**Background**

An event company films guests with a high-speed camera that sweeps past them in a few seconds. It needs a six-axis robot arm to carry the camera. Its own crews set up, run and repair the machines, and pay for downtime and spares. It plans 100 machines a year.

**Goals**

- Reach 1,440 mm from the turning axis to the wrist centre. Payload 10 kg, including a 7 kg camera.
- Wrist speed of 5 m/s at full reach, and loads on the camera up to 3 g, weight included.
- At 0.9 m from the turning axis, the wrist must reach any height from 0.6 to 1.7 m above the floor.
- Turn at least 300° about the vertical.
- Return to a taught pose within 0.2 mm.
- Up to 60 passes an hour.
- Crews take the camera off without tools, and need a handhold beside it good for 250 N.
- Wearing parts of the wrist are renewed on site, without taking the wrist apart.

**Constraints**

- Floor area of the fixed part within 700 × 700 mm. Total mass up to 300 kg. The site provides M24 floor anchors.
- Indoor use on dusty event floors.
- The existing control cabinet works on three-phase 400 V and holds the drives. Its cables end in a 40-pole size 16B plug and a 5-pole M12 data plug.
- Cameras are up to 140 mm wide, with two 3/8-16 threads 26 mm apart in the base. Other tools fit ISO 9409-1-31.5-4-M5.
- The arm must not drop when power fails. At the ends of travel, the three main axes must be held against full motor torque even if the control fails.
- Works cost, without cabinet and camera: €30,000.

# The design

**What one pass asks of the arm**

A 7 kg camera leaves 3 kg for its mount. I place their common centre 275 mm beyond the wrist centre and 58 mm off the last axis. At 3 g the 10 kg weigh 294 N.

I let the first axis (A1) turn at 220°/s, or 3.84 rad/s. That gives 3.84 × 1.44 = 5.5 m/s at the wrist. The payload, 1.72 m out, then feels 3.84² × 1.72 = 25 m/s², or 2.6 g.

**A stand lifts the shoulder**

The reach divides into 150 mm from turning axis to shoulder, 610 mm of link arm and 680 mm of forearm. The shoulder lies 450 mm above the robot's foot. With the foot on the floor, a wrist 0.9 m out and 1.7 m up is √(750² + 1,250²) = 1,458 mm from the shoulder, and the arm has 1,290. A longer arm would load the main drives more. A 420 mm stand cuts the distance to 1,119 mm.

The stand is a 250 mm square tube with 10 mm walls, four gussets and a 620 mm floor plate, all S235. Its anchors are essential. The machine's weight resists tipping with 256 × 9.81 × 0.31 = 780 N m, while the shoulder drive can push with 1,400. Eight M24 anchors are to hold it; their greatest pull depends on the new stops of A2 and has yet to be worked out for the site.

**One link arm, beside the joints**

A forked link arm would resist twist better, but its second half would stand where the shoulder and elbow motors lie on their axes. I use a single arm and let the reducers' own main bearings carry the tilt. The arm is a closed aluminium box with 8 mm walls, 98 × 62 mm near its waist. A swing of A1 twists it by an estimated 480 N m at 3 g. That is 480,000 / (2 × 90 × 54 × 8) = 6 MPa in the plain box. The hand hole raises it, so the hole is round, 50 mm across, in a solid pad. I estimate 47 MPa at its rim, still to be tested.

**Gears that do not let the camera float**

A planetary gear with 3 arc minutes of play would let the wrist float by 1.3 mm at full reach. The three main axes therefore get cycloidal reducers, with at most about 1 arc minute or 0.42 mm, and the wrist axes strain-wave units.

A motor on the turning axis would block the way of the cables. The A1 motor stands 81 mm off it and drives a hollow reducer through gears of 24 and 84 teeth, 114:1 in all. Their 0.16 mm of play at 63 mm radius, divided by 32.54, becomes 0.11 mm at the wrist.

**Torque at each axis**

Figures for the arm's own weight and inertia are estimates.

- A1: 1,100 N m peak on 66 kg m² gives 16.7 rad/s², or 2.9 g at the payload. With weight included, 3 g allows 2.8 g sideways, which asks 1,070 N m.
- A2: the payload asks 10 × 9.81 × 1.565 = 154 N m and the arm's weight some 350, so 506 against 740 rated. At 3 g it is 506 + 60 × 12.5 = 1,260 against 1,400 peak.
- A3: 202 N m of weight against 265 rated. At 3 g, about 520 against 550 peak. This margin and A1's are the tightest.
- A4 and A5: 294 × 0.281 = 83 N m at 3 g, against peaks of 137 and 110.
- A6: 294 × 0.058 = 17 N m, against 39.

**A slim wrist**

A motor directly on the tilting axis would stand out at least 47 + 103 = 150 mm from the wrist's centre. I lay the A5 and A6 motors across the forearm and drive by toothed belts, so that the covers end at 90 mm. A6 continues through a cross shaft and mitre gears in the head. Tilting A5 therefore turns A6, which the controller must compensate. All three wrist axes use the same type of 300 W motor and the same pulley, which keeps cost and spares down.

**Castings and plates for a hundred machines**

Milling the hollow housings from solid would waste most of each block, and die-casting tools would not pay back at 100 a year. The large housings are sand cast and machined where other pieces fit. Base and column are ductile iron: they need stiffness, and their mass lies near the turning axis. The castings beyond the shoulder are A356 aluminium, because A2 lifts them. Brackets, covers and camera frames are mostly laser cut. The two domed wrist covers are printed in PA12, which needs no mould.

**When the control fails at the end of travel**

A lug on the column meets a steel pin in the base, 172 mm from the axis. The drive's peak puts 1,100 / 0.172 = 6.4 kN on it. The pin bends at about 23 kN, and 21 mm of bending takes the stretched arm's 490 J, or 490 / (23 − 6.4) = 30 mm while the motor still pushes. It is then renewed.

A2 and A3 meet stud buffers. The folded wrist comes within 1.4° of the shoulder, so A3's buffers are hard polyurethane, only 10 mm high, and meet 0.2° beyond the travel between milled faces.

Every motor has a spring-closed brake. A2's must hold at least 506 / 121 = 4.2 N m, and A3's 202 / 105 = 1.9 N m. That only balances the weight; to stop the arm when power fails in mid-swing both need more, which has to be worked out from how far the arm may sink.

**Taking the camera off by hand**

The camera plate slides in a 45° dovetail. A paddle screw draws a jaw onto it; 1.6 N m on M6 gives about 1.3 kN. I estimate that this holds 350 N sideways at the camera, against 206 N at 3 g, or at most 294 N with the whole mount counted in. A sprung catch keeps the plate in if the screw works loose.

The handhold is a grip on a 15 mm rod. With 250 N acting 32 mm from its clamp, the rod sees 25 MPa. The camera's seat is offset, so that a body 155 mm wide clears the rod clamp.

**Cables that twist and loop**

The harness twists through the middle of A1, loops across A2 and A3 in conduit, and runs inside the link arm between them. A separate wrist harness twists along A4: 185° over 330 mm is 560° per metre, so it uses thin screened pairs. None of the arm's own wires crosses A5 or A6.

**Building and repairing it**

The stand is welded first, then its top is ground and drilled. Base, A1 reducer and column are joined on the bench and bolted down with four M16 screws. The A1 motor, A2 drive and link arm follow, then the elbow with its drives, the forearm tube, the arm's harness, the fork, the head, the wrist's harness and the camera mount.

The belts of A5 and A6 come out through covers and a hatch with the wrist in place. Gauge seats on A1, A2, A3 and A5, and pin marks on A4 and A6, restore the zeros after a motor is changed. Bearings outside the grease rooms are closed types, against dust.

**Check against the brief**

- Reach: met, 150 + 610 + 680 = 1,440 mm.
- Payload and 3 g: met by calculation in the drives, except that A1 and A3 have only some 30 N m each to spare on estimated masses, so they are to be tested. So is the camera clamp's hold.
- Speed: met by calculation, 5.5 m/s.
- Heights: met; the farthest point asks 1,119 of 1,290 mm.
- Turn: met, 340°.
- Repeatability: missed if a pose is approached from both sides, as A1's reducer may use 0.42 mm and its gears 0.11 mm. The controller must approach each pose from one side; the result is to be tested.
- 60 passes an hour: motor heating to be tested.
- Camera removal without tools: met, together with its plate. 140 mm camera, ISO flange and cabinet plugs: met, with room for 155 mm, four M5 on a 31.5 mm circle, and inlets of 40 and 5 contacts. All motors are for 400 V.
- Handhold: met by calculation in the rod, 25 MPa where 6061-T6 yields at some 240, and in its clamp's two M4 screws, 250 × 52 / 7 / 2 = 930 N each of the 5 kN that class 8.8 bears. The camera plate's clamp is to be tested under the same pull, and so are the two M5 screws that keep rod and grip from sliding.
- Wrist repair on site: met for the belts of A5 and A6. The A4 belt, in the elbow, needs its motor taken out and the wrist's harness unplugged first. Missed for the reducers, bearings and mitre gears, for which the wrist must be opened. I know no cheap cure, so I ask the buyer: may crews exchange elbow, forearm and wrist as one unit on site, at the price of a costly spare, and leave these parts to a workshop?
- Floor area and mass: met, 620 × 620 mm and about 256 kg.
- Dust: to be tested.
- Holding without power: missed for A2 and A3 until the torque that their brakes need in mid-swing is worked out; then to be tested from full speed. The wrist's brakes must hold up to 98 × 0.281 / 80 = 0.34 N m, and their torque is still to be specified.
- End stops: A1 met by calculation against full torque, 6.4 of 23 kN; but 30 mm of bending tilts its pin by some 50°. Whether it still catches the lug is to be worked out and tested, and the pin lengthened if it does not. Missed for A2 and A3, whose buffers must give way to the stops named below; these are to be tested at full speed and full torque together.
- Cost: not costed, so €30,000 is not shown to suffice; quotes must settle it before release. Sand castings, laser-cut plates, printed covers and a single type of wrist motor serve it.

One weak spot must go. The buffers of A2 and A3 do not absorb a crash at full speed, and a control that has failed cannot brake to prevent one. Both axes need stops that give way as A1's pin does and take the arm's full speed with the motor still pushing; their stroke, and the travel it costs, have to be worked out.

Others stay open. A4 has no mechanical stop, although its cables twist. It needs one just beyond ±185°, of the trailing kind, since the travel exceeds a full turn. The two conduit loops bend more tightly than is advised, so they must be laid wider or get a more flexible conduit, and their life needs a test. The first base casting should be cut open at the stop pin's boss, where shrinkage may remain.

The model that follows still shows the present buffers on A2 and A3 and sets no torque for any brake. No arm should be built from it until both, A1's stop pin, A4's stop and the conduit loops are settled and the buyer has answered about the wrist.

design.py (build123d, millimetres) builds the pieces and their assembly, and ends with product, the parts list, where each made piece names the folder of its shop programs. Its other words: bodies: what moves as one, the first standing still; joins: how the copies of a body hold; joints: a tree, each at 0 in the pose drawn; after: joints that move first; couples: gears, screws, belts and cables; cables: drawn only; order: each copy with the way it comes from, and how far; show: about six seconds of the product at work; stands: false if it is held, hung or bolted down; mounted: what a wall, door or bench holds; yearly: how many are made in a year; spec: the ratings, loads, sizes and flows of such a product; drives: what moves each axis; tools: tool points with their payload; harnesses: wires and cables with their ends, holds and runs, cut to length; tolerances: datums, sizes and fits that matter, by piece. Part 1 of 5:

FILE: design.py
"""Six-axis camera robot arm on a welded pedestal: reach 1440, payload 10 kg."""
import math
from collections import namedtuple
from functools import cache

from build123d import *


X, Y, Z = Vector(1, 0, 0), Vector(0, 1, 0), Vector(0, 0, 1)
ADD, CUT, KEEP = Mode.ADD, Mode.SUBTRACT, Mode.INTERSECT
CENTRE = [(0, 0)]


def polar(r, angle, centre=(0, 0)):
    return centre[0] + r * math.cos(math.radians(angle)), centre[1] + r * math.sin(math.radians(angle))


def ring(d, count, start=0, centre=(0, 0)):
    return [polar(d / 2, start + 360 * k / count, centre) for k in range(count)]


def corners(w, h, centre=(0, 0)):
    return [(centre[0] + i * w / 2, centre[1] + j * h / 2) for i, j in ((1, 1), (-1, 1), (-1, -1), (1, -1))]


def swung(points, angle, centre=(0, 0)):
    return [polar(v, angle + 90, polar(u, angle, centre)) for u, v in points]


# ---------------------------------------------------------------- axes
SHOULDER_OUT, SHOULDER_UP, LINK_LENGTH, ELBOW_OFFSET, FOREARM_LENGTH, FLANGE_OUT = 150, 450, 610, 20, 680, 80
POSE = {"A1": 90, "A2": -126, "A3": 137, "A4": -4, "A5": 102, "A6": 0}
TRAVEL = {"A1": (-170, 170), "A2": (-185, 65), "A3": (-137, 163), "A4": (-185, 185), "A5": (-120, 120), "A6": (-350, 350)}
OVERRUN = 1  # from the end of an axis's travel to its buffer
MASTERED = {"A1": 0, "A2": -120, "A3": 90, "A4": 0, "A5": 25, "A6": 0}  # where the gauges meet their marks
SHOULDER = (-SHOULDER_OUT, SHOULDER_UP)
ROLL_AXIS = (0, ELBOW_OFFSET)

# ---------------------------------------------------------------- standards
PITCH = {3: 0.5, 4: 0.7, 5: 0.8, 6: 1, 8: 1.25, 10: 1.5, 12: 1.5, 16: 2, 20: 1.5, 25: 1.5}  # M12, M20, M25: EN 60423 gland threads
TAP_DRILL = {3: 2.5, 4: 3.3, 5: 4.2, 6: 5, 8: 6.8, 10: 8.5, 12: 10.5, 16: 14, 20: 18.5, 25: 23.5}
CLEAR = {3: 3.4, 4: 4.5, 5: 5.5, 6: 6.6, 8: 9, 10: 11, 16: 17.5}
CAP_HEAD = {3: (5.5, 2.5), 4: (7, 3), 5: (8.5, 4), 6: (10, 5), 8: (13, 6), 10: (16, 8), 16: (24, 14)}  # ISO 4762: head, key
DRILL_POINT, HSS_POINT, LEAD_IN, PLAY, TIGHT = 140, 118, 0.5, 0.04, 0.02
EDGE_BREAK = 0.5  # on cut edges that a hand meets, where the piece is too large to tumble
PILOT_PLAY = 0.02  # H7 on h6: a motor stands within 0.03 of its reducer's axis
B6704, B6800, B6805, B6808, B6809 = (20, 27, 4), (10, 19, 5), (25, 37, 7), (40, 52, 7), (45, 58, 7)  # ISO 15 ball bearings: bore, outside, width
JOURNAL_OVER = 0.01  # a turned journal is so much larger than its bearing's bore: k6
SNAP_RING, SNAP_GAP, SNAP_GROOVE = (24.3, 27.8, 1.2), 5, 1.3  # snap ring SB 27 for bores, as fitted: bore, outside, thickness; its gap; its groove's width
SLIDING, END_FLOAT = 0.02, 1  # the outer ring of a steady bearing slides in a G7 seat, clear of its floor
TUBE_SEAL, FLANGE_SEAL, CROSS_SEAL = (32, 42, 7), (40, 52, 7), (12, 19, 5)  # DIN 3760 shaft seals
EARTH_WASHER, BOND_WASHER = (4.3, 8, 0.5), (8.4, 15, 0.8)  # DIN 6798 A, pressed flat; the ring lug adds no height to the stack
CORD, GROOVE_DEPTH, GROOVE_WIDTH, GROOVE_AT = 2, 1.6, 2.6, 3  # ISO 3601 O-rings on spigots
RING_STEP = 5  # stock bores of O-rings; a spigot takes the next one under its groove's floor, drawn stretched onto it
RING_LEAD = (0.8, 1.4)  # width and depth of the 30 degree lead-in that an O-ring passes in the head
GAUGE_WALL, GAUGE_REACH, MARK_D = 12, 14, 4.5  # a mastering gauge's feeler passes its wall and drops into a conical mark on the next link
GAUGE_SEAT = 14  # the gauge stands on a spot face, and the track under its feeler is machined
CLIP_WIDTH, CLIP_T, CLIP_EYE, ARM_CLIP, WRIST_CLIP = 12, 1.5, 8, 12, 11  # DIN 3016 rubber-lined cable clips

# ---------------------------------------------------------------- pedestal
FLOOR, FLOOR_T, TOP_BLANK, PEDESTAL_HEIGHT = 620, 20, 25, 420
TOP_T = TOP_BLANK - 0.5  # ground flat after welding
POST, POST_WALL, POST_R = 250, 10, 20
POST_LENGTH = PEDESTAL_HEIGHT - FLOOR_T - TOP_T
POST_CORNER = (POST / 2 - POST_R) * math.sqrt(2) + POST_R
GUSSET_T = 15
GUSSET = [(POST_CORNER, 0), (412, 0), (410, 20, 15), (242, 165, 40), (207, POST_LENGTH), (196, POST_LENGTH), (196, 352, 4), (POST_CORNER, 352)]
FLOOR_WINDOW = [(-84, 162), (84, 162), (178, 250), (160, 280), (-160, 280), (-178, 250)]
ANCHOR_D, ANCHOR_AT, DOLLY_D, DOLLY_AT = 26, (212, 278), 14, (92, 142)
PEDESTAL_VENT, HOLDING_HOLES = 120, ring(180, 4, 45)  # screws through four holes within the post hold each plate on the gantry

# ---------------------------------------------------------------- base
FOOT, FOOT_LENGTH, FOOT_T, FOOT_R = 307, 333, 20, 20
FOOT_BOLTS = corners(260, 260)
FOOT_PINS = [(100, -138), (-100, 138)]
DRUM_R, DRUM_BLEND, BAND_R, BAND_T, BAND_Z, BAND_WIDTH, BAND_SEAM, BAND_GAP = 153, 4, 151, 3, 218, 18, 256, 0.6
DRUM_TICKS, TICK_R, TICK_Z = range(238, 276, 2), 147, (239, 245)
LIP_R, DRUM_TOP, GAUGE_1_ANGLE, GAUGE_1_Z = 144, 263, 60, 257  # the drum's lip stands up inside the turntable's skirt
BAND_SCREWS = (77, 103)
DECK_UNDER, DECK_WEB, DECK_TOP, VENT_D, DECK_BOLTS, DRAIN_ANGLE = 146, 156, 170, 7, ring(230, 8, 22.5), 45  # the deck drains to the outside
OUTLET_ANGLE, OUTLET_R, OUTLET_WELL, OUTLET_SCREW = 125, 156, (38, 7.5), 12  # A1's old grease leaves from under the reducer along a rib of the deck; well: radius, diameter
PANEL_Y, PANEL_Z, PANEL_SIZE, PANEL_T = FOOT_LENGTH - FOOT / 2, 76, (150, 124), 4
PANEL_BOLTS, MOTOR_INLET, DATA_INLET = corners(130, 104), (0, -14), (40, 30)
INLET_WINDOW, INLET_BOLTS = (82, 35), corners(103, 32, MOTOR_INLET)  # size 16B bulkhead housing
# The stop pin of A1 bends at 23 kN, takes the stretched arm's 490 J in some 21 mm, and is then renewed
STOP_AT, STOP_BOSS, STOP_SOCKET, STOP_FLOOR, STOP_MOUTH, STOP_NECK, STOP_SLEEVE = (0, 172), 48, 25, 151, 196, 225, (19.4, 30, 20)
STOP_PIN = [(0, STOP_FLOOR), (11.5, STOP_FLOOR), (12.45, STOP_FLOOR + 1), (12.45, STOP_NECK), (10, STOP_NECK), (10, STOP_NECK + 19), (9, STOP_NECK + 20), (0, STOP_NECK + 20)]
TUBE_FLANGE_T, TUBE_BORE, TUBE_SEAT, TUBE_PASSAGE, TUBE_BOLTS = 8, 25, 34, 36, ring(68, 3, 45)
TUBE_GROOVE, BASE_EARTH, BASE_EARTH_Y, SITE_EARTH = 12, (30, 118), 166, (98, 139)  # the earth screw faces the panel's window
CABLE_TUBE = [(TUBE_BORE / 2, -TUBE_FLANGE_T), (41, -TUBE_FLANGE_T), (42, -7), (42, 0), (16.98, 0), (16.98, 29), (16, 31), (16, 149), (15, 152), (TUBE_BORE / 2, 152)]
STEP_T, STEP_WIDTH, STEP_RISE, STEP_WEB, STEP_FOOT, STEP_NOSE, STEP_TURN = 4, 32, 60, 17, 44, 16, 230
STEP_BOLTS = [(36, -9), (36, 9)]
DOME_FLANGE_T, DOME_HEIGHT, DOME_ROOF, DOME_FLAT, DOME_BOLTS = 5, 46, 6, 25, [polar(31, a) for a in (70, 180, 290)]
CABLE_DOME = [(0, DOME_HEIGHT - DOME_ROOF), (18, DOME_HEIGHT - DOME_ROOF), (18, 0.5), (18.5, 0), (37, 0), (37, DOME_FLANGE_T), (22, DOME_FLANGE_T), (22, DOME_HEIGHT - 1), (21, DOME_HEIGHT), (0, DOME_HEIGHT)]
MAIN_GLAND, BOX_GLAND, CONDUIT_GLAND = (20, 6, 24, 26, 12), (25, 6, 30, 26, 13.8), (25, 6, 36, 34, 12.4, 24.6)  # thread, its length, body, length, grip, socket

# ---------------------------------------------------------------- motors and reducers
Servo = namedtuple("Servo", "frame flange body stack shield cap length spigot pilot circle screw shaft reach")
SERVO_1 = Servo(110, 12, 104, 150, 208, 84, 240, 95, 6, 130, 8, 19, 41)
SERVO_2 = Servo(130, 12, 120, 128, 178, 108, 228, 110, 6, 145, 8, 24, 50)
SERVO_3 = Servo(100, 12, 90, 135, 150, 92, 185, 80, 6, 115, 8, 19, 40)
SERVO_W = Servo(60, 7, 60, 60, 93, 32, 103, 50, 2.5, 70, 4, 10, 14)
KEYS = {10: (3, 6.2), 19: (6, 12), 24: (8, 15)}  # DIN 6885: width, top of the key from the axis
SHAFT_SHOULDER, KEY_ROOM, KEY_LENGTH, KEY_INSET = 10, 0.3, 10, 0.5
END_WASHER, END_THREAD = (4.3, 14, 1.5), 10  # a screw in the shaft's end clamps each hub of the wrist to its shoulder
SOCKETS_2, SOCKETS_3 = [(0, -76, -130), (-20, -76, -210)], [(0, -62, -115), (0, -62, -168)]
SOCKETS_1 = [(-10, -56, -180), (22, -56, -180)]
SOCKETS_W, SOCKET_LENGTHS = [(-20, -40, -35), (-24, -34.5, -80)], (20, 12)  # power and resolver; each can be turned to face either way
PLUG_DROP, PLUG_OUT, STRAIGHT_PLUG = 30, 26, 14
Cycloid = namedtuple("Cycloid", "spigot pilot flange thick bolts screw case boss face out_bolts out_screw pocket")
CYCLOID_1 = Cycloid(192, 10, 222, 20, ring(208, 8, 22.5), 8, 60, 140, 66, ring(116, 10), 10, 86)
CYCLOID_2 = Cycloid(160, 18, 189, 20, ring(175, 16, 11.25), 8, 52, 132, 58, ring(100, 12), 10, 70)
CYCLOID_3 = Cycloid(136, 14, 159, 16, ring(147, 12, 15), 6, 42, 112, 48, ring(86, 8), 8, 58)
A3_PINS, A3_PLAY = ring(147, 2, 90), 0.2  # its seat is too large for the boring head, so a dowel and a diamond pin, reamed with the motor's seat, centre it
A3_PIN, DIAMOND_SHANK, DIAMOND_LAND, A3_PIN_PLACE = (5, 16), 4, 1, 0.04  # the diamond pin's lands stand across the line of the pins, and take up 0.06 either way in their distance
DIAMOND_PRESS = 0.016  # a p6 shank in an H7 hole
POCKET_DEPTH, POCKET_LAND, GREASE_WINDOW = 24, 4, 8  # the output's face is open over its spur gears, with an O-ring round them
CENTRE_GEAR_R = 25  # A1's centre gear comes loose with its reducer, and slides into mesh from above
INPUT_PINION, INPUT_WALL, DRAW_BOLT = (22, 10), 7, 8  # a draw bolt clamps the input gears of A2 and A3 to the shoulders of their motor shafts
Wave = namedtuple("Wave", "body flange thick bolts boss out_bolts out_screw")
WAVE_4 = Wave(80, 100, 10, ring(91, 8, 22.5), 76, ring(60, 8, 22.5), 5)
WAVE_5 = Wave(90, 110, 6, ring(102, 12, 15), 52, ring(33, 10), 5)
WAVE_6 = Wave(70, 70, 26, ring(64, 12, 15), 44, ring(30, 4)[1:], 4)  # CSD-20-2UH class: 70 across, twelve M3 on 64; it bears 91 Nm of tilt, and the payload at 3 g asks 65
A5_NOSE, A6_NECK, A6_FRONT, A6_RACE = 70, 32, 67, (48, 54)  # race: its diameter and where it starts
# New grease goes in on the motor's side of each main reducer, passes its gears and leaves on the output's side; A1 has a vent as well
GREASE_SCREW, PORTS_1, PORT_2, PORT_3, HUB_OUTLET = 8, [(-14, 78), (-74, -8)], polar(72, 270, SHOULDER), (0, 66), 10

# ---------------------------------------------------------------- column
TABLE_R, TABLE_UNDER, TABLE_TOP, TABLE_T, A1_FACE = 156, 248, 295, 12, 232
MODULE, PINION_TEETH, WHEEL_TEETH, BACKLASH = 1.5, 24, 84, 0.08
MOTOR_1_TURN, MOTOR_1_Z = 35, 297
MOTOR_1_AT = polar(MODULE * (PINION_TEETH + WHEEL_TEETH) / 2, MOTOR_1_TURN)
WHEEL_Z, WHEEL_WIDTH, WHEEL_WEB, WHEEL_BOLTS, A1_BEARING_Z = 254, 14, 7, ring(57, 6), 272
PINION_WIDTH, PINION_LENGTH, PINION_WELL, PINION_WASHER = 16, 32, 44, 4
PINION_TIP, WHEEL_TIP = MODULE * (PINION_TEETH + 2) / 2, MODULE * (WHEEL_TEETH + 2) / 2
PINION = [(10, 0), (PINION_TIP, 0), (PINION_TIP, PINION_WIDTH), (15.5, PINION_WIDTH), (15.5, PINION_LENGTH - 0.5), (15, PINION_LENGTH), (10, PINION_LENGTH), (9.5, PINION_LENGTH - 0.5), (9.5, 0.5)]
WHEEL = [(22.5, 0), (WHEEL_TIP, 0), (WHEEL_TIP, WHEEL_WIDTH), (54, WHEEL_WIDTH), (52, WHEEL_WEB), (22, WHEEL_WEB), (22, 0.5)]
SHOULDER_FACE, MOTOR_2_Y, A2_FACE, LEG_SLOPE, SHOULDER_MARK = 33, 54, 96, 28, 76
SHOULDER_ROWS = [(SHOULDER_FACE, 112), (37, 117), (46, 120), (88, 120), (A2_FACE - 2, 117)]  # y, radius
RECESS_ROWS = [(SHOULDER_FACE - 1, 99), (MOTOR_2_Y - 4, 96), (MOTOR_2_Y + 2, 90)]
WEB_PLAN = [(-52, 48), (-52, -58, 24), (128, -58), (128, -48), (-42, -48, 14), (-42, 48)]
WEB_SIDE = [(-60, 288), (126, 288), (88, 420, 60), (20, 492, 80), (-60, 522)]
WEB_WINDOW, WEB_WINDOW_D, WEB_HOLES = (-2, 412), 44, [(-14, 318), (14, 470), (80, 380), (-20, 400)]
STOP_LUG, STOP_LUG_WIDTH = [(-148, 292), (-156, 290), (-184, 261, 4), (-184, 226, 4), (-160, 226, 2), (-160, 249), (-148, 249)], 24
RIM_PADS = [(-104, 252, 276, 170), (-60, 252, 276, 172), (-24, 252, 294, 182)]  # bearing, from, to, radius
BOX_AT, BOX_TILT, BOX_Y, BOX_SIZE, BOX_DEPTH, BOX_WALL, LID_T, LID_BEVEL = (14, 395), -36, -60, (126, 134), 76, 4, 14, 2
LID_BOLTS = corners(108, 116)
BOX_BOLTS, BOX_INLET, BOX_INLET_D = corners(44, 60, (10, 0)), (-42, 10), BOX_GLAND[0]
BOARD_SIZE, BOARD_T, BOARD_AT, BOARD_RISE, BOARD_HOLES = (80, 96), 1.6, (14, 0), 12, corners(70, 86)
RESOLVER_SOCKETS, DATA_SOCKET = [(x, y) for x in (-31, -13) for y in (26, 6, -14)], (-31, -34)
ANGLE_T, ANGLE_WIDTH, ANGLE_FOOT, ANGLE_RISE, ANGLE_EYE, ANGLE_AT = 4, 40, 30, 52, 32, (-8, 140)
ANGLE_BOLTS = [(21, -12), (21, 12)]
TAB_T, TAB_WIDTH, TAB_FOOT, TAB_RISE, TAB_EYE, TAB_BOLT = 4, 20, 24, 36, 26, (15, 0)
TABLE_TABS = [((128, -28), 110), ((-79, -44), 0)]  # place, direction of the foot
TABLE_BOLTS = swung(DOME_BOLTS, MOTOR_1_TURN) + [swung([TAB_BOLT], turn, point)[0] for point, turn in TABLE_TABS]
RIM_BOLTS = swung(ANGLE_BOLTS, -90, ANGLE_AT)

# ---------------------------------------------------------------- link arm
LINK_WALL = 8
LINK_ROWS = [(20, 172, 138, 192), (95, 156, 136, 195), (170, 124, 133, 195), (250, 105, 129, 192), (340, 98, 124, 186),
             (430, 101, 118, 177), (510, 120, 112, 168), (590, 152, 108, 162)]  # along, width, inner face, outer face
LINK_HATCH_AT, LINK_HATCH_Y, LINK_HATCH, LINK_COVER_T = (0, 340), 193, (76, 126), 3
LINK_WINDOW = 50  # round, in a solid pad: the waist carries the twist of the forearm
LINK_EARTH, LINK_EARTH_Y, LINK_CLIP, LINK_POST_Y = (-15, 334), 168, (14, 346), 146  # the earth screw stands just inside the hand hole
LINK_HATCH_BOLTS, LINK_HATCH_ROOT = corners(46, 110), 162
Hub = namedtuple("Hub", "at r waist skirt face gear")
MOTOR_3_Y, A3_FACE = -20, 76
HUBS = [Hub((0, 0), 106, 90, A2_FACE + 4, A2_FACE + CYCLOID_2.face, CYCLOID_2), Hub((0, LINK_LENGTH), 91, 89, A3_FACE + 4, A3_FACE + CYCLOID_3.face, CYCLOID_3)]
HUB_WEB, HUB_FLOOR, HUB_DEPTH, HUB_MOUTH, HUB_BOLTS, HUB_COVER_RIM, HUB_COVER_T = 7, 14, 48, 70, ring(153, 6), 4, 12
HUB_COVER = [(0, 0), (83, 0), (83, 3), (82, HUB_COVER_RIM), (70, HUB_COVER_RIM), (30, HUB_COVER_T), (0, HUB_COVER_T)]
PRESSURE_RING_T, PRESSURE_RING_WIDTH = 4, 19  # steel rings spread the load of the output screws over the aluminium
LINK_PAD, LINK_PAD_AT, LINK_PAD_Y = (64, 56), (0, 473), 111
LINK_RAMP, LINK_RAMP_WIDTH = [(112, 448), (99, 487), (112, 487)], 40
# A lug on each hub carries two buffers, which meet a block on the next link
Stop = namedtuple("Stop", "hub bearing spread thick r y root top buffer overrun trim")
ARM_BUFFER, ELBOW_BUFFER, HUB_GAP = (30, 25, 8, 10), (30, 10, 8, 10), 4  # buffers: diameter, height, thread, stud
# The folded wrist is 1.4 degrees from the shoulder, so the elbow's buffers are short, hard and meet early, between milled faces.
# The drive's peak presses them in 0.8 of the 2.3 that there is room for
ELBOW_OVERRUN, ELBOW_TRIM, TRIM_CUTTER = 0.2, 3, 10
ELBOW_ENDS = [360 - end for end in TRAVEL["A3"][::-1]]
STOPS = {"A2": Stop(HUBS[0], 90, 24, 0, 123, 117, 66, 132, ARM_BUFFER, OVERRUN, 0), "A3": Stop(HUBS[1], 270, 0, 22, 109, 95, 70, 108, ELBOW_BUFFER, ELBOW_OVERRUN, ELBOW_TRIM)}
GAUGE_2, GAUGE_3 = (130, 50), (105, 270)  # radius and bearing

# ---------------------------------------------------------------- elbow housing
ARM_WIDTH, ARM_HEIGHT, ELBOW_WALL, ELBOW_R, ELBOW_BACK, ROLL_SEAM = 148, 118, 6, 90, -71, -365
ELBOW_ROWS = [(ROLL_SEAM + 1, -40, -26, 79), (-300, -45, -30, 79), (-230, -63, -44, 80), (-160, -86, -62, 80),
              (-100, -100, -76, 80), (-50, -101, -80, 80), (0, -88, -70, 80)]  # along, belly, crease, top
ELBOW_NOSE = [(0, ROLL_SEAM), (71, ROLL_SEAM), (84, -356), (100, -335), (170, -200), (170, 10), (0, 10)]
A4_FACE, A4_WALL, A4_OUTPUT, BULKHEAD, MOTOR_4_X = -346, -330, -369, (-259, -251), -215
ROLL_BEARING_X, ROLL_PASSAGE, SLIDE_4_BOLTS = -262, 54, [(-42, 24), (-42, -8)]
NOTCH_WIDTH, NOTCH_Y, NOTCH_LENGTHS = 6, -71, (10, 7)  # a 6 mm pin lies in the notches of elbow and forearm when A4 is mastered
HATCH = [(-212, 64), (-212, -36), (-77, -64), (-77, 64)]
HATCH_WINDOW = [(-208, 60), (-208, -33), (-81, -59), (-81, 60)]
HATCH_T, HATCH_BOLTS = 6, [(-201, 55), (-146, 55), (-201, -30), (-141, -42)]
SIDE_BOSSES, SIDE_BOSS_Y, DIMPLE_AT, DIMPLE_Y = [(-236, -46), (-114, -73)], -84, (-246, 16), -63
CUP_AT, CUP_D, CUP_BORE, CUP_Y = (-33, -68), 82, 64, -62
TOP_PAD_AT, TOP_PAD_SIZE, TOP_PAD_Z, TOP_PAD_T, TOP_PAD_BOLTS = (-134, 0), (84, 92), 86, 6, corners(60, 40)
TOP_BOSS, FAR_SIDE_BOLTS = (96, 100), corners(40, 32, (-166, -11))
TOP_RAMP, PAD_RAMP, TOP_STUB = [(-262, 76), (-232, 92), (-216, 92), (-214, 76)], [(-212, 78), (-188, 85), (-176, 85), (-176, 78)], (-79, -48)
TOP_RAMP_Y = (-54, -38)
GROMMET, GROMMET_SEAT, GROMMET_Z = (7, 24.8, 13), 24, -99  # bore, outside, length
CONDUIT_INLET, BELLY_HOLE, BELLY_TAB, BELLY_Z = (-190, 44), (-126, 20), (-56, -20), -107
ELBOW_EARTHS, EARTH_RIB_Y = [(-110, -43), (-95, -43)], (-50, -41)  # on a rib just inside the hatch
# The wrist's harness is clamped on the axis of A4 at both ends, and turns back in a niche behind the elbow's clamp
ROLL_CLIP_RISE, ROLL_CLIP_EYE = WRIST_CLIP / 2 + CLIP_T, WRIST_CLIP / 2 + CLIP_EYE
ELBOW_CLIP, NICHE, NICHE_AT, NICHE_Y, NICHE_WALL = (-88, ELBOW_OFFSET + ROLL_CLIP_EYE), (48, 66), (-79, 37), (-9, 20), 8
PLUG_PLATE, PLUG_PLATE_T, PLUG_PLATE_BOLTS = [(-81, 27), (-81, 62), (-198, 62), (-198, 36), (-100, 36), (-94, 27)], 3, [(-126, 51), (-190, 51)]
POWER_SOCKETS, POWER_THREAD, SIGNAL_SOCKETS, SIGNAL_WINDOW = [(-106, 49), (-170, 49)], 16, [(-138, 49), (-149, 49)], (7.3, 16.3)  # M12 power and Micro-Fit 2x5 panel sockets
SOCKET_BACK, SOCKET_FRONT, SOCKET_NUT = 14, 10, 3

# ---------------------------------------------------------------- belt stages, HTD 5M
BELT_PITCH, BELT_WIDTH, BELT_T, PULLEY_TEETH, PULLEY_R, PULLEY_ROOT = 5, 9, 1.7, 26, 20.1, 17.9
GAP_R, GAP_FLARE, TOOTH_TIP_R = 1.6, 6, 0.45  # ISO 13050 H5M groove
BELTS = {"A4": 225, "A5": 510, "A6": 375}  # the A6 motor's pulley lies under the belt cover, the A5 motor's behind a hatch
SPAN = {axis: (length - BELT_PITCH * PULLEY_TEETH) / 2 for axis, length in BELTS.items()}
PULLEY_GAP, PULLEY_HUB, PULLEY_RIM, PULLEY_SEAT, PULLEY_LENGTH = 3, 6, 7, 11.5, 16.5
PULLEY = [(5.3, 0), (10.5, 0), (10.5, PULLEY_HUB), (23, PULLEY_HUB), (23, PULLEY_RIM), (PULLEY_R, PULLEY_RIM), (PULLEY_R, PULLEY_LENGTH),
          (7.5, PULLEY_LENGTH), (7.5, PULLEY_SEAT), (5.3, PULLEY_SEAT), (5, PULLEY_SEAT - 0.3), (5, 0.3)]
SLIDE_T, SLIDE_BOLTS, SLIDE_TRAVEL = 5, [(85, -33), (85, 33)], 4
ROLL_FLANGE_X, ROLL_FLANGE_R, ROLL_FLANGE_T, ROLL_BOLTS, ROLL_BORE, ROLL_PILOT = -314, 37, 5, ring(66, 4), 25, 32  # screws and driver pass outside the shaft's bearing
ROLL_JOURNAL, ROLL_TEETH, ROLL_END = (x - ROLL_FLANGE_X for x in (ROLL_BEARING_X, MOTOR_4_X - PULLEY_GAP - PULLEY_LENGTH, MOTOR_4_X - PULLEY_GAP - PULLEY_RIM))
SLEEVE_BEARING_R, ROLL_JOURNAL_R = (B6704[1] - TIGHT) / 2, (B6809[0] + JOURNAL_OVER) / 2
SNAP_FLANK, SLEEVE_BEARING_AT = ROLL_END - 1.5, ROLL_END - 3  # a snap ring shuts the sleeve's bearing in against its shoulder
ROLL_SHAFT = [(ROLL_BORE / 2, -3), (ROLL_PILOT / 2 - LEAD_IN, -3), ((ROLL_PILOT - PLAY) / 2, -2.5), ((ROLL_PILOT - PLAY) / 2, 0), (ROLL_FLANGE_R - 0.5, 0), (ROLL_FLANGE_R, 0.5),
              (ROLL_FLANGE_R, ROLL_FLANGE_T), (23.8, ROLL_FLANGE_T), (23.8, ROLL_JOURNAL), (ROLL_JOURNAL_R, ROLL_JOURNAL), (ROLL_JOURNAL_R, ROLL_JOURNAL + 8), (22.4, ROLL_JOURNAL + 9),
              (22.4, ROLL_TEETH), (PULLEY_R, ROLL_TEETH), (PULLEY_R, ROLL_END), (SLEEVE_BEARING_R + 0.3, ROLL_END), (SLEEVE_BEARING_R, ROLL_END - 0.3),
              (SLEEVE_BEARING_R, SLEEVE_BEARING_AT - B6704[2]), (ROLL_BORE / 2, SLEEVE_BEARING_AT - B6704[2])]
# The acetal sleeve is pressed into the forearm, the A4 reducer shuts its collar in, and its far end runs in a bearing in the roll shaft
SLEEVE_D, SLEEVE_BORE, SLEEVE_LENGTH, SLEEVE_SEAT, SLEEVE_COLLAR = 22, 17, 160, 12, (30, 3)
CABLE_SLEEVE = [(SLEEVE_BORE / 2, 4), (10, 0), (10.7, 0), (11.04, 1), (11.04, SLEEVE_SEAT - SLEEVE_COLLAR[1]), (SLEEVE_COLLAR[0] / 2, SLEEVE_SEAT - SLEEVE_COLLAR[1]),
                (SLEEVE_COLLAR[0] / 2, SLEEVE_SEAT), (SLEEVE_D / 2, SLEEVE_SEAT), (SLEEVE_D / 2, 144), (9.97, 146), (9.97, SLEEVE_LENGTH - 1), (9.7, SLEEVE_LENGTH),
                (9.1, SLEEVE_LENGTH), (SLEEVE_BORE / 2, SLEEVE_LENGTH - 2)]

# ---------------------------------------------------------------- forearm and wrist
FORK_END, FORK_R, FORK_SIDE, FORK_GAP, CHEEK, BELT_ROOM_R = 138, ARM_HEIGHT / 2, 68, 41, 47, 45
FAR_SWELL, SWELL_END = 11, 73  # the far cheek is so much larger round the A5 reducer, and runs out short of where the folded arm passes the shoulder
TUBE_END = FOREARM_LENGTH + ROLL_SEAM - 1
TUBE_WALL, TUBE_FLOOR, TUBE_BOSS = 5, 301, 80
TUBE_HATCH, TUBE_HATCH_AT, TUBE_HATCH_BOLTS, TUBE_COVER_T = (128, 108), (216, 0), corners(108, 88), 3  # over the wrist motors' plugs
BELT_HATCH, BELT_HATCH_AT, BELT_HATCH_Y, BELT_HATCH_BOLTS = (78, 78), (SPAN["A5"] + 6, 0), 76, corners(58, 58)
FOREARM_CLIP, CLIP_SHELF_Z, FOREARM_EARTH, EARTH_SHELF_Z = (252, -ROLL_CLIP_EYE), (-4, ROLL_CLIP_RISE - CLIP_T), (246, 38), (33, 42)
TUBE_ROWS = [(FORK_END, 160), (144, 154), (152, 150), (162, ARM_WIDTH), (TUBE_END + 5, ARM_WIDTH)]  # along, width
CROTCH = [(-70, -64), (96, -64), (59, 0, 20), (96, 64), (-70, 64)]
CROTCH_BUFFER_AT, WRIST_BUFFER = 53, (15, 6, 4, 8)  # buffer: diameter, height, thread, stud
FORK_BOLTS, FORK_BOLT_X, FORK_PINS = corners(64, 96), 120, [(-44, -52), (44, 52)]
COVER_ROWS = [(0, FORK_R), (11, FORK_R), (14, 56), (21, 43), (22, 40)]  # height, radius
COVER_BOLT_R, COVER_BOLT_X, COVER_BOLT_ANGLES = 52, (20, 73, 126), (128, 180, 232)
COVER_SEAT, COVER_WALL = 9, 3
GAUGE_5_R, GAUGE_5_ANGLE, TUBE_BREATHER = 67, 206, (222, 30)
FORK_PAD, FORK_PAD_AT, FORK_PAD_T, FORK_EYES = (20, 54), (123, 10), 2, [(94, 50), (109, 50)]
HEAD_R, HEAD_WIDTH, NOSE_D, NOSE_END, HEAD_BORE, HEAD_WALL_Y = 47, 78, 96, 61, 44, 21
A5_OUTPUT, HEAD_RECESS_Y, A6_BACK, RING_SEAT, RING_BOLTS = 29, 31, 28, 70, ring(78, 8)
CHEEKS = [(-1, 0, RING_SEAT, RING_BOLTS), (1, FAR_SWELL, WAVE_5.body, WAVE_5.bolts)]  # side, swell, bore, bolts
HEAD_PORTS, HEAD_PORT_R, HEAD_PORT_SEAT = (130, 230), 46, 15  # grease inlet and outlet of the mitre gears, on spot faces
TRUNNION_BOLTS, TRUNNION_FLANGE, SUPPORT_Y, TRUNNION_END = ring(54, 4, 45), 35, 41, 52
MITRE_TEETH, MITRE_FACE, MITRE_NOSE, MITRE_BACK, MITRE_SHIM = 25, 5, 11, 24, (10, 12, 0.5)  # module 1; the shims are chosen to set the backlash
TRUNNION_BORE, TRUNNION_LAND = B6800[1] - TIGHT / 2, (MITRE_BACK + B6800[2], 40)  # M7 bearing seats and the shoulder between them
TRUNNION_JOURNAL_R = (B6805[0] + JOURNAL_OVER) / 2
TRUNNION_FLOOR, STACK_PLACE = TRUNNION_LAND[1] - 0.1, 0.05  # the shoulder is shorter than the spacer, so that the end screw's pull passes no ball
TRUNNION = [(10, MITRE_BACK), (21.5, MITRE_BACK), (21.98, 24.5), (21.98, HEAD_RECESS_Y), (32, HEAD_RECESS_Y), (32, TRUNNION_FLANGE), (14.2, TRUNNION_FLANGE), (14.2, SUPPORT_Y),
            (TRUNNION_JOURNAL_R, SUPPORT_Y), (TRUNNION_JOURNAL_R, 51.5), (12, TRUNNION_END), (10, TRUNNION_END), (TRUNNION_BORE / 2, 51.5), (TRUNNION_BORE / 2, TRUNNION_FLOOR),
            (8.5, TRUNNION_FLOOR), (8.5, TRUNNION_LAND[0]), (TRUNNION_BORE / 2, TRUNNION_LAND[0]), (TRUNNION_BORE / 2, 24.5)]
BEARING_SPACER = [(5.1, TRUNNION_LAND[0]), (6.2, TRUNNION_LAND[0]), (6.2, TRUNNION_LAND[1]), (5.1, TRUNNION_LAND[1])]  # between the inner rings
BEARING_RING = [(19, SUPPORT_Y), (34.5, SUPPORT_Y), (34.98, 41.5), (34.98, CHEEK), (43, CHEEK), (43, 52.5), (42.5, 53), (16.5, 53),
                (16.5, SUPPORT_Y + B6805[2] + END_FLOAT), (18.51, SUPPORT_Y + B6805[2] + END_FLOAT), (18.51, 41.5)]
PULLEY_OUT = CHEEK + PULLEY_GAP + PULLEY_RIM + PULLEY_LENGTH
SHAFT_ENDS, CROSS_COLLAR = (MITRE_NOSE + KEY_INSET, PULLEY_OUT - KEY_INSET), (TRUNNION_LAND[1] + B6800[2], PULLEY_OUT - PULLEY_SEAT)
CROSS_SHAFT = [(0, SHAFT_ENDS[0]), (4.5, SHAFT_ENDS[0]), (4.99, SHAFT_ENDS[0] + 0.5), (4.99, CROSS_COLLAR[0]), (6, CROSS_COLLAR[0]), (6, CROSS_COLLAR[1] - 1), (5.8, CROSS_COLLAR[1]),
               (4.99, CROSS_COLLAR[1]), (4.99, SHAFT_ENDS[1] - 0.5), (4.5, SHAFT_ENDS[1]), (0, SHAFT_ENDS[1])]
A6_OUTPUT, CAP_END, CAP_SEAT = 70, 78, 73
NOSE_CAP = [(35.5, NOSE_END), (47.2, NOSE_END), (48, 62), (46, 77), (45, CAP_END), (26.5, CAP_END), (26, 77.5), (26, 71), (23, 71), (23, A6_FRONT), (35.02, A6_FRONT), (35.02, 61.5)]
CAP_BOLTS = [polar(40, side + turn) for side in (0, 180) for turn in (-50, 0, 50)]
CAP_HOLES, CAP_HOLE_Z = (25, 155, 205, 335), 66
FLANGE_BOLTS, FLANGE_PIN, FLANGE_SEAT = ring(31.5, 4, 45), [(15.75, 0)], 75.5  # ISO 9409-1-31.5-4-M5
CENTRE_SEAT, FLANGE_PIN_SUNK, A6_PILOT = 71, 4, (16, 3)
A6_PIN = [polar(32, 30)]  # a 4 mm pin passes the adapter into the nose cap when A6 is mastered
FLANGE = [(0, 68), (7.5, 68), (7.98, 68.5), (7.98, A6_OUTPUT), (20, A6_OUTPUT), (20, 79), (19.5, FLANGE_OUT), (10.3, FLANGE_OUT), (10, 79.7), (10, 76), (0, 76)]

# ---------------------------------------------------------------- camera bracket, measured along A6 from the wrist centre
ADAPTER_RIM, ADAPTER_END, ADAPTER_SEAT, SPACER_END, MOUNT_END, CLAMP_END, PLATE_END = 104, 114, 92, 166, 180, 214, 232
ADAPTER = [(5, 77), (9.5, 77), (9.98, 77.5), (9.98, FLANGE_OUT), (40, FLANGE_OUT), (43, 89), (43, 94), (45, 95), (45, 103), (44, ADAPTER_RIM),
           (26, ADAPTER_RIM), (26, ADAPTER_END - 1), (25, ADAPTER_END), (5, ADAPTER_END)]
ADAPTER_FLUTES, ADAPTER_FLUTE_D, ADAPTER_FLUTE_START = ring(96.4, 18, 10), 8, 94
SPACER = [(5, ADAPTER_END), (22.5, ADAPTER_END), (23, ADAPTER_END + 0.5), (23, 148), (25, 150), (25, 159), (30, 160), (30, SPACER_END), (5, SPACER_END)]
SPACER_RINGS, SPACER_RING = (123, 145), (0.8, 2)  # grooves: depth, width
SPACER_BOLTS, SPACER_SEAT = ring(34, 4), 174
MOUNT_PLAN = [(38, 35, 5), (-38, 35, 5), (-38, -35, 5), (-14, -35, 6), (-8, -50, 5), (8, -50, 5), (14, -35, 6), (38, -35, 5)]
CLAMP_SIZE, CLAMP_R, CLAMP_BOLTS, CATCH_AT, CATCH_TRAVEL = (76, 66), 3, corners(44, 54), (0, -42), 11
DOVETAIL_X, DOVETAIL_ROOT, DOVETAIL_DEPTH, DOVETAIL_ANGLE, DOVETAIL_LAND = -3, 32, 12, 45, 26.5
DOVETAIL_FLOOR = DOVETAIL_ROOT / 2 + DOVETAIL_DEPTH / math.tan(math.radians(DOVETAIL_ANGLE))
# The paddle draws the jaw's two lips onto the dovetail and onto a bevel under the clamp, which wedges the dovetail down on the clamp's floor.
# At 1.6 Nm it pulls down with 1000 N and holds 350 N sideways at the camera. Two dowels guide the jaw while it is loose
JAW_X, JAW_GAP, JAW_BEVEL, JAW_LIP, PADDLE_Z, PADDLE_SCREW, PADDLE_LENGTH = 31, 1, 4, 5, 195, 6, 25
JAW_PINS, CLAMP_FLOOR, CLAMP_TOP = [(-15, PADDLE_Z), (15, PADDLE_Z)], CLAMP_END - DOVETAIL_DEPTH, CLAMP_END - JAW_GAP / 2
JAW_TOE, JAW_HEEL = (DOVETAIL_X + DOVETAIL_FLOOR - JAW_GAP, CLAMP_FLOOR + JAW_GAP), (JAW_X, MOUNT_END + JAW_BEVEL + JAW_GAP)
PLATE_X, PLATE_WIDTH = (-75, 16), 74
# The seat reaches out over the far frame, so that a camera 155 wide clears rod clamp, grip and cheese plate
CAMERA_SEAT, CAMERA_SEAT_AT, CAMERA_FACE = (64, 94), (-34, 43), 244
CAMERA_HOLES, CAMERA_SCREW_SEAT = [(-21, 72), (-47, 72)], (22, 3)  # for 3/8-16 camera screws, 16 long
ROD_D, ROD_AT, ROD_X, ROD_CLAMP_T, ROD_CLAMP_BOLTS = 15, (-25, 242), (-74, 98), 20, [(-31, 223), (-19, 223)]  # 15 mm camera rod
ROD_CLAMP = [(-42, 216, 3), (-8, 216, 3), (-8, 258, 12), (-42, 258, 12)]
GRIP_X, GRIP_R, GRIP_SCREW, GRIP_STUD = 38, 14, 30, 50
GRIP_FLUTES, GRIP_FLUTE_D = ring(32.2, 4, 45), 6
GRIP = [(ROD_D / 2, 0), (13, 0), (GRIP_R, 1), (GRIP_R, 57), (11, 62), (ROD_D / 2, 62)]
RIG_T = 8
SIDE_FRAME = [(-11, 212), (-79, 185), (-164, 178), (-184, 199), (-182, 215), (-156, 237), (-138, 217), (-99, 219), (-60, 230), (-12, 230)]
FAR_FRAME = [(-11, CLAMP_END + 1), (-43, CLAMP_END + 1), (-48, 197), *SIDE_FRAME[1:]]  # it passes over the clamp when the plate is drawn out
FRAME_PANEL, FRAME_PANEL_DEPTH = [(-100, 187), (-162, 182), (-174, 196), (-162, 210), (-100, 214)], 1.5
FRAME_SLOTS, FRAME_EYE, FRAME_BOLTS = [((-127, 201), 40, 12), ((-82, 202), 26, 11)], (-159, 197), [(-22, 222), (-40, 222)]
STRAP_ENDS, STAY_ENDS = [(-57, 210), (-115, 264)], [(-173, 210), (-145, 263)]
CHEESE = [(-100, 271), (-108, 254), (-132, 256), (-158, 248), (-180, 226), (-188, 234), (-186, 275), (-200, 290), (-186, 314), (-186, 346), (-160, 350), (-152, 328),
          (-140, 319), (-128, 330), (-130, 352), (-102, 355), (-89, 331), (-93, 317), (-110, 309), (-110, 289)]
CHEESE_KNOBS = [(-171, 261), (-170, 322), (-113, 326)]
CHEESE_HOLES = [(-130, 286), (-144, 286), (-142, 305), (-128, 310), (-186, 290), (-174, 302), (-117, 344), (-172, 339), (-160, 280)]
HORN, HORN_T, HORN_BOLTS = [(-38, 179), (-38, 166), (-46, 154), (-58, 133, 4), (-75, 133, 4), (-82, 144, 4), (-62, 166, 5), (-62, 179)], 20, [(-5, 173), (5, 173)]
ARM_STEM, ARM_TILT, ARM_REACH, HOLDER_SIZE, HOLDER_EYE = 32, -22, 34, (38, 26, 22), (11, 0)


# ================================================================ features
def plane(way, h, point=(0, 0)):
    """The plane at coordinate h that faces along way. Points across X are (y, z), across Y (x, z), across Z (x, y)."""
    u, v = point
    origin = (h, u, v) if way.X else (u, h, v) if way.Y else (u, v, h)
    return Plane(origin, x_dir=Y if way.X else X, z_dir=way)


def places(way, h, points=CENTRE):
    return [plane(way, h, point).location for point in points]


def place(way, h, point=(0, 0)):
    return plane(way, h, point).location


def across(axis, h):
    return plane(-Y if axis.Y else axis, h)


def outline(points, r=0):
    """A polygon; a third number is that corner's radius."""
    with BuildSketch() as sketch:
        with BuildLine():
            Polyline(*dict.fromkeys(tuple(p[:2]) for p in points), close=True)
        make_face()
        for p in points:
            if radius := p[2] if len(p) > 2 else r:
                fillet(sketch.vertices().sort_by_distance((*p[:2], 0))[0], radius)
    return sketch.sketch


def oblong(w, h, r, centre=(0, 0)):
    return outline(corners(w, h, centre), r)


def slot(a, b, width):
    with BuildSketch() as sketch:
        with Locations(((a[0] + b[0]) / 2, (a[1] + b[1]) / 2)):
            SlotCenterToCenter(math.dist(a, b), width, rotation=math.degrees(math.atan2(b[1] - a[1], b[0] - a[0])))
    return sketch.sketch

def between_posts(size, wall):
    """The opening of a frame that has a screw post in each corner."""
    w, h = size[0] / 2 - wall, size[1] / 2 - wall
    quarter = [(w, h - 11, 4.5), (w - 11, h - 11, 6), (w - 11, h, 4.5)]
    half = quarter + [(-u, v, r) for u, v, r in quarter[::-1]]
    return outline(half + [(-u, -v, r) for u, v, r in half])


def slab(sketch, axis, a, b, mode=ADD):
    """Extrudes a sketch from a to b along an axis."""
    extrude(across(axis, a) * sketch, abs(b - a), dir=axis * math.copysign(1, b - a), mode=mode)


def lofted(axis, sections, mode=ADD, ruled=False):
    loft([across(axis, h) * sketch for h, sketch in sections], ruled=ruled, mode=mode)


def turned(profile, axis=Z, centre=(0, 0), mode=ADD):
    """Revolves (radius, coordinate along the axis) points."""
    base = plane(axis, 0, centre)
    revolve(base.location * (Plane.XZ * outline(profile)), Axis(base.origin, axis), mode=mode)


def bosses(axis, a, b, points, d, mode=ADD):
    with Locations(*places(axis, (a + b) / 2, points)):
        Cylinder(d / 2, abs(b - a), mode=mode)


def sunk(spots, profile):
    """Cuts a round form at each place; profile: (radius, depth) from the mouth down."""
    with BuildPart() as form:
        turned([(0, -profile[0][1]), *[(r, -depth) for r, depth in profile]])
    with Locations(*spots):
        add(form.part, mode=CUT)


def point_length(d, point=DRILL_POINT):
    return d / 2 / math.tan(math.radians(point / 2))


def drilled(spots, d, depth, blind=False, point=DRILL_POINT):
    sunk(spots, [(d / 2, 0), (d / 2, depth), (0, depth + blind * point_length(d, point))])


def tapped(spots, m, depth):
    """Blind threads, drilled three pitches deeper."""
    core, floor = TAP_DRILL[m], depth + 3 * PITCH[m]
    sunk(spots, [(m / 2, 0), (m / 2, depth), (core / 2, depth), (core / 2, floor), (0, floor + point_length(core))])


def seat(spot, d, depth, stock=0, lead=(LEAD_IN, LEAD_IN)):
    """A bored seat with its lead-in, or the cored hole that it is bored from."""
    if stock:
        sunk([spot], [(d / 2 - stock, -stock), (d / 2 - stock, depth - stock), (0, depth - stock)])
    else:
        sunk([spot], [(d / 2 + lead[0], 0), (d / 2, lead[1]), (d / 2, depth), (0, depth)])


def radial(r, angle, z):
    return Rot(0, 0, angle) * place(X, r, (0, z))


def key_outline(start, end):
    """A wrist shaft's key, or its seat, from start to end along the shaft; seen along X."""
    width = KEYS[SERVO_W.shaft][0]
    inset = math.copysign(width / 2, end - start)
    return slot((0, start + inset), (0, end - inset), width)


def keyed_end(end, inward):
    """An open keyseat and a thread in the end of a wrist shaft."""
    width, top = KEYS[SERVO_W.shaft]
    slab(key_outline(end - inward * width, end + inward * (KEY_INSET + KEY_LENGTH)), X, top - width, top, CUT)
    tapped(places(Z * -inward, end), 4, END_THREAD)


def shaft_key(servo, a, b, mode=ADD, room=0):
    width, top = KEYS[servo.shaft]
    slab(oblong(top + room, width - 0.02 * (not room), 0, ((top + room) / 2, 0)), Z, a, b, mode)


def ring_groove(spigot, h):
    turned(corners(2 * GROOVE_DEPTH, GROOVE_WIDTH, (spigot / 2, h)), mode=CUT)


def gauge_hole(gauge):
    drilled([gauge], 6, GAUGE_WALL + 0.5)


def gauge_stock(gauge, stock):
    if stock:
        with Locations(gauge):
            Cylinder(GAUGE_SEAT / 2 - 1, 2 * stock)


def gauge_mark(gauge, point=HSS_POINT):
    drilled([gauge * Pos(0, 0, -GAUGE_REACH)], MARK_D, 0.2, blind=True, point=point)


def roll_notch(z, a, b):
    slab(slot((NOTCH_Y, z), (NOTCH_Y - 10, z), NOTCH_WIDTH), X, a, b, CUT)


def motor_bolts(servo, turn=0, centre=(0, 0)):
    return ring(servo.circle, 4, 45 + turn, centre)


def round_piece(profile):
    with BuildPart() as piece:
        turned(profile)
    return piece.part


# ================================================================ axes, with their gauges and stops
def column_at(angle):
    return Rot(0, 0, 90 - angle)


def link_at(angle):
    return Pos(-SHOULDER_OUT, 0, SHOULDER_UP) * Rot(0, -90 - angle, 0)


def elbow_at(angle):
    return Pos(0, 0, LINK_LENGTH) * Rot(0, 90 - angle, 0)


def head_at(angle):
    return Rot(0, 270 - angle, 0)


def a1_gauge():
    return radial(LIP_R + GAUGE_REACH, GAUGE_1_ANGLE, GAUGE_1_Z)


def a2_gauge():
    return place(-Y, HUBS[0].skirt - GAUGE_REACH, polar(*GAUGE_2, SHOULDER))


def a3_gauge():
    return place(-Y, HUBS[1].skirt - GAUGE_REACH, polar(*GAUGE_3))


def gauge_ear(gauge, root, stock):
    x, y, z = gauge.position
    slab(slot(root, (x, z), 14), Y, y, y + 7)
    bosses(Y, y, y + GAUGE_WALL, [(x, z)], 16)
    gauge_stock(gauge, stock)


def stop_face(stop, side, bearing, centre, rise=0, inward=0, outward=0):
    """The inner and outer end of the face that a buffer stands on, or, with its rise, strikes."""
    half, v = stop.buffer[0] / 2, side * (stop.thick + rise)
    return swung([(stop.r - half - inward, v), (stop.r + half + outward, v)], bearing + side * stop.spread, centre)


def lug_faces(stop, rise, inward, outward=0):
    return [stop_face(stop, side, stop.bearing, stop.hub.at, rise, inward, outward) for side in (-1, 1)]


def block_faces(stop, centre, bearings, rise, beyond=0):
    """bearings: where the link's lug points at the ends of the travel, the lesser first."""
    return [stop_face(stop, side, bearing + side * stop.overrun, centre, stop.buffer[1] - rise, beyond, beyond) for side, bearing in zip((-1, 1), bearings)]


def stop_lug(stop, stock):
    before, after = lug_faces(stop, stop.trim, 9)
    crown = [polar(stop.r + stop.buffer[0] / 2, stop.bearing + side * stop.spread / 3, stop.hub.at) for side in (-1, 1) if stop.spread]
    slab(outline(before + crown + after[::-1]), Y, stop.hub.skirt - stock, stop.top + 9)


def stop_block(stop, centre, bearings):
    before, after = block_faces(stop, centre, bearings, stop.trim)
    with BuildSketch() as clearance:
        with Locations(centre):
            Circle(stop.hub.r + HUB_GAP)
    slab(outline(before + after[::-1], 2) - clearance.sketch, Y, stop.root, stop.top)


def lug_trims():
    """The two cuts that finish the elbow's lug, as (outer end, inner end, floor)."""
    return [(outer, inner, LINK_PAD_Y - 0.5) for inner, outer in lug_faces(STOPS["A3"], TRIM_CUTTER / 2, 1, TRIM_CUTTER)]


def block_trims():
    return [(outer, inner, A3_FACE + 0.5) for inner, outer in block_faces(STOPS["A3"], (0, 0), ELBOW_ENDS, TRIM_CUTTER / 2, TRIM_CUTTER)]


def stop_buffers(stop):
    hub = Pos(stop.hub.at[0], 0, stop.hub.at[1])
    return [hub * Rot(0, -stop.bearing - side * stop.spread, 0) * place(Z * side, side * stop.thick, (stop.r, stop.y)) for side in (-1, 1)]


# ================================================================ pedestal
def make_floor_plate():
    with BuildPart() as plate:
        with BuildSketch():
            RectangleRounded(FLOOR, FLOOR, 14)
            Circle(PEDESTAL_VENT / 2, mode=CUT)
            for turn in range(0, 360, 90):
                add(outline(swung(FLOOR_WINDOW, turn), 16), mode=CUT)
                for d, (u, v) in ((ANCHOR_D, ANCHOR_AT), (DOLLY_D, DOLLY_AT)):
                    with Locations(*swung([(u, v), (-u, v)], turn)):
                        Circle(d / 2, mode=CUT)
        extrude(amount=FLOOR_T)
        chamfer(plate.edges().group_by(Axis.Z)[-1], EDGE_BREAK)
        drilled(places(Z, FLOOR_T, HOLDING_HOLES), VENT_D, FLOOR_T)
    return plate.part


def make_post():
    with BuildPart() as post:
        with BuildSketch():
            RectangleRounded(POST, POST, POST_R)
            RectangleRounded(POST - 2 * POST_WALL, POST - 2 * POST_WALL, POST_R - POST_WALL, mode=CUT)
        extrude(amount=POST_LENGTH)
    return post.part


def on_gusset_back(point):
    """The back is the edge that lies open between floor plate and top plate."""
    return point.X > GUSSET[4][0] and point.Y > 1


def make_gusset():
    with BuildPart() as gusset:
        slab(outline(GUSSET), Z, 0, GUSSET_T)
        chamfer([edge for edge in gusset.edges().filter_by(Plane.XY) if on_gusset_back(edge.center())], EDGE_BREAK)
    return gusset.part


def make_top_plate():
    with BuildPart() as plate:
        slab(oblong(FOOT, FOOT, FOOT_R), Z, 0, TOP_T)
        chamfer(plate.edges().group_by(Axis.Z)[0], EDGE_BREAK)
        drilled(places(Z, TOP_T), PEDESTAL_VENT, TOP_T)
        drilled(places(Z, TOP_T, HOLDING_HOLES), VENT_D, TOP_T)
        drilled(places(Z, TOP_T, FOOT_BOLTS), 16, TOP_T)
        drilled(places(Z, TOP_T, FOOT_PINS), 10, TOP_T)
    return plate.part


# ================================================================ base
def grease_outlet():
    return radial(OUTLET_R, OUTLET_ANGLE, DECK_WEB)


# The foundry gives the raw inside corners of all castings R3, most of which is not drawn
def base_casting(stock=0):
    with BuildPart() as base:
        slab(oblong(FOOT, FOOT, FOOT_R), Z, -stock, FOOT_T)
        band_seat = [(BAND_R + 1, BAND_Z), (BAND_R + stock, BAND_Z + stock), (BAND_R + stock, BAND_Z + BAND_WIDTH), (BAND_R, BAND_Z + BAND_WIDTH)]
        turned([(0, FOOT_T - 1), (DRUM_R + 9, FOOT_T - 1), (DRUM_R + 9, FOOT_T), (DRUM_R, FOOT_T, DRUM_BLEND), *band_seat,
                (TICK_R, 238), (TICK_R, TICK_Z[1]), (LIP_R + stock, TICK_Z[1]), (LIP_R + stock, DRUM_TOP), (0, DRUM_TOP)])
        slab(oblong(400, 400, 0) - oblong(FOOT, FOOT, FOOT_R), Z, 0, FOOT_T + 2 * DRUM_BLEND, CUT)
        for angle in DRUM_TICKS:
            slab(outline(swung([(TICK_R - 1, 0), (TICK_R + 1, -2), (TICK_R + 1, 2)], angle)), Z, *TICK_Z, CUT)
        width, top = PANEL_SIZE[0] / 2, PANEL_Z + PANEL_SIZE[1] / 2
        slab(outline([(-width, -stock), (width, -stock), (width, top, 8), (-width, top, 8)]), Y, 110, PANEL_Y + stock)
        slab(slot((0, 140), STOP_AT, STOP_BOSS), Z, STOP_FLOOR - 10, STOP_MOUTH)
        # the cable room below the deck and the gear room above it
        turned([(0, -stock), (144, -stock), (143, DECK_WEB, 8), (84, DECK_WEB), (74, DECK_UNDER), (74, DECK_UNDER - stock), (0, DECK_UNDER - stock)], mode=CUT)
        turned([(0, DECK_TOP + stock), (76, DECK_TOP + stock), (76, DECK_TOP), (80, 167), (143, 167, 8), (143, 231), (137, 239), (137, DRUM_TOP), (0, DRUM_TOP)], mode=CUT)
        slab(Pos(0, PANEL_Z) * between_posts(PANEL_SIZE, 8), Y, 100, PANEL_Y + stock, CUT)
        slab(slot(BASE_EARTH, (BASE_EARTH[0], top - 9), 16), Y, BASE_EARTH_Y - 14, BASE_EARTH_Y + stock)
        extrude(Plane(grease_outlet()).offset(-8) * oblong(22, 19, 6), -78)
        with Locations(grease_outlet()):
            Cylinder(12, 8, align=(Align.CENTER, Align.CENTER, Align.MAX))
    return base.part


def make_base():
    gear, deck, (well_r, well_d) = CYCLOID_1, DECK_TOP - DECK_UNDER, OUTLET_WELL
    with BuildPart() as base:
        add(base_casting())
        seat(place(Z, DECK_TOP), gear.boss, DECK_TOP - A1_FACE + gear.face)
        seat(place(-Z, DECK_UNDER), TUBE_SEAT, deck)
        drilled(places(-Z, DECK_UNDER, swung(gear.out_bolts, MOTOR_1_TURN)), CLEAR[gear.out_screw], deck)
        tapped(places(-Z, DECK_UNDER, TUBE_BOLTS), 5, 13.5)
        drilled(places(-Z, DECK_UNDER, DECK_BOLTS), 6, deck)
        drilled([grease_outlet()], TAP_DRILL[OUTLET_SCREW], OUTLET_R - well_r + 5, blind=True, point=HSS_POINT)
        drilled([grease_outlet()], OUTLET_SCREW, OUTLET_SCREW + 3)
        drilled(places(Z, DECK_TOP, [polar(well_r, OUTLET_ANGLE)]), well_d, DECK_TOP - DECK_WEB)
        drilled([radial(DRUM_R, DRAIN_ANGLE, DECK_TOP + 1)], VENT_D, 20)
        tapped(places(Z, FOOT_T, [SITE_EARTH]), 8, 13)
        tapped(places(Y, BASE_EARTH_Y, [BASE_EARTH]), 4, 8.5)
        drilled(places(Z, FOOT_T, FOOT_BOLTS), CLEAR[16], FOOT_T)
        drilled(places(-Z, 0, FOOT_PINS), 10.1, 12, blind=True)
        drilled(places(Z, STOP_MOUTH, [STOP_AT]), STOP_SOCKET, STOP_MOUTH - STOP_FLOOR, blind=True)
        drilled(places(Y, STOP_AT[1] + STOP_BOSS / 2, [(0, STOP_FLOOR + 15)]), 6, 14)
        gauge_mark(column_at(MASTERED["A1"]) * a1_gauge())
        tapped(places(Y, PANEL_Y, swung(PANEL_BOLTS, 0, (0, PANEL_Z))), 5, 11)
        drilled([radial(BAND_R + 1, a, BAND_Z + 7) for a in BAND_SCREWS], 4, 14)
    return base.part


def make_band():
    """An open ring that springs over its seat."""
    with BuildPart() as band:
        with BuildSketch(Plane.XZ.rotated((0, 0, BAND_SEAM + BAND_GAP / 2))) as strip:
            with Locations((BAND_R, 0)):
                Rectangle(BAND_T, BAND_WIDTH, align=Align.MIN)
            chamfer(strip.vertices().group_by(Axis.X)[-1], EDGE_BREAK)
        revolve(axis=Axis.Z, revolution_arc=360 - BAND_GAP)
        drilled([radial(BAND_R + BAND_T + 1, a, 7) for a in BAND_SCREWS], CLEAR[4], 6)
    return band.part


def make_connector_panel():
    with BuildPart() as panel:
        slab(oblong(*PANEL_SIZE, 8), Z, 0, PANEL_T)
        slab(oblong(*INLET_WINDOW, 3, MOTOR_INLET), Z, 0, PANEL_T, CUT)
        drilled(places(Z, PANEL_T, PANEL_BOLTS), CLEAR[5], PANEL_T)
        drilled(places(Z, PANEL_T, INLET_BOLTS), 4, PANEL_T)
        drilled(places(Z, PANEL_T, [DATA_INLET]), 12, PANEL_T)
    return panel.part


def make_cable_tube():
    with BuildPart() as tube:
        turned(CABLE_TUBE)
        ring_groove(TUBE_SEAT, TUBE_GROOVE)
        drilled(places(Z, 0, TUBE_BOLTS), CLEAR[5], TUBE_FLANGE_T)
        drilled(places(Z, 0, swung(STEP_BOLTS, STEP_TURN)), 5, TUBE_FLANGE_T)
    return tube.part


def make_gland_bracket():
    t = STEP_T
    with BuildPart() as bracket:
        slab(outline([(STEP_FOOT, 0), (STEP_FOOT, t), (STEP_WEB + t, t, t), (STEP_WEB + t, STEP_RISE, 2 * t), (-STEP_NOSE, STEP_RISE),
                      (-STEP_NOSE, STEP_RISE - t), (STEP_WEB, STEP_RISE - t, t), (STEP_WEB, 0, 2 * t)]), Y, -STEP_WIDTH / 2, STEP_WIDTH / 2)
        drilled(places(Z, STEP_RISE), 20, t)
        drilled(places(Z, t, STEP_BOLTS), CLEAR[5], t)
    return bracket.part
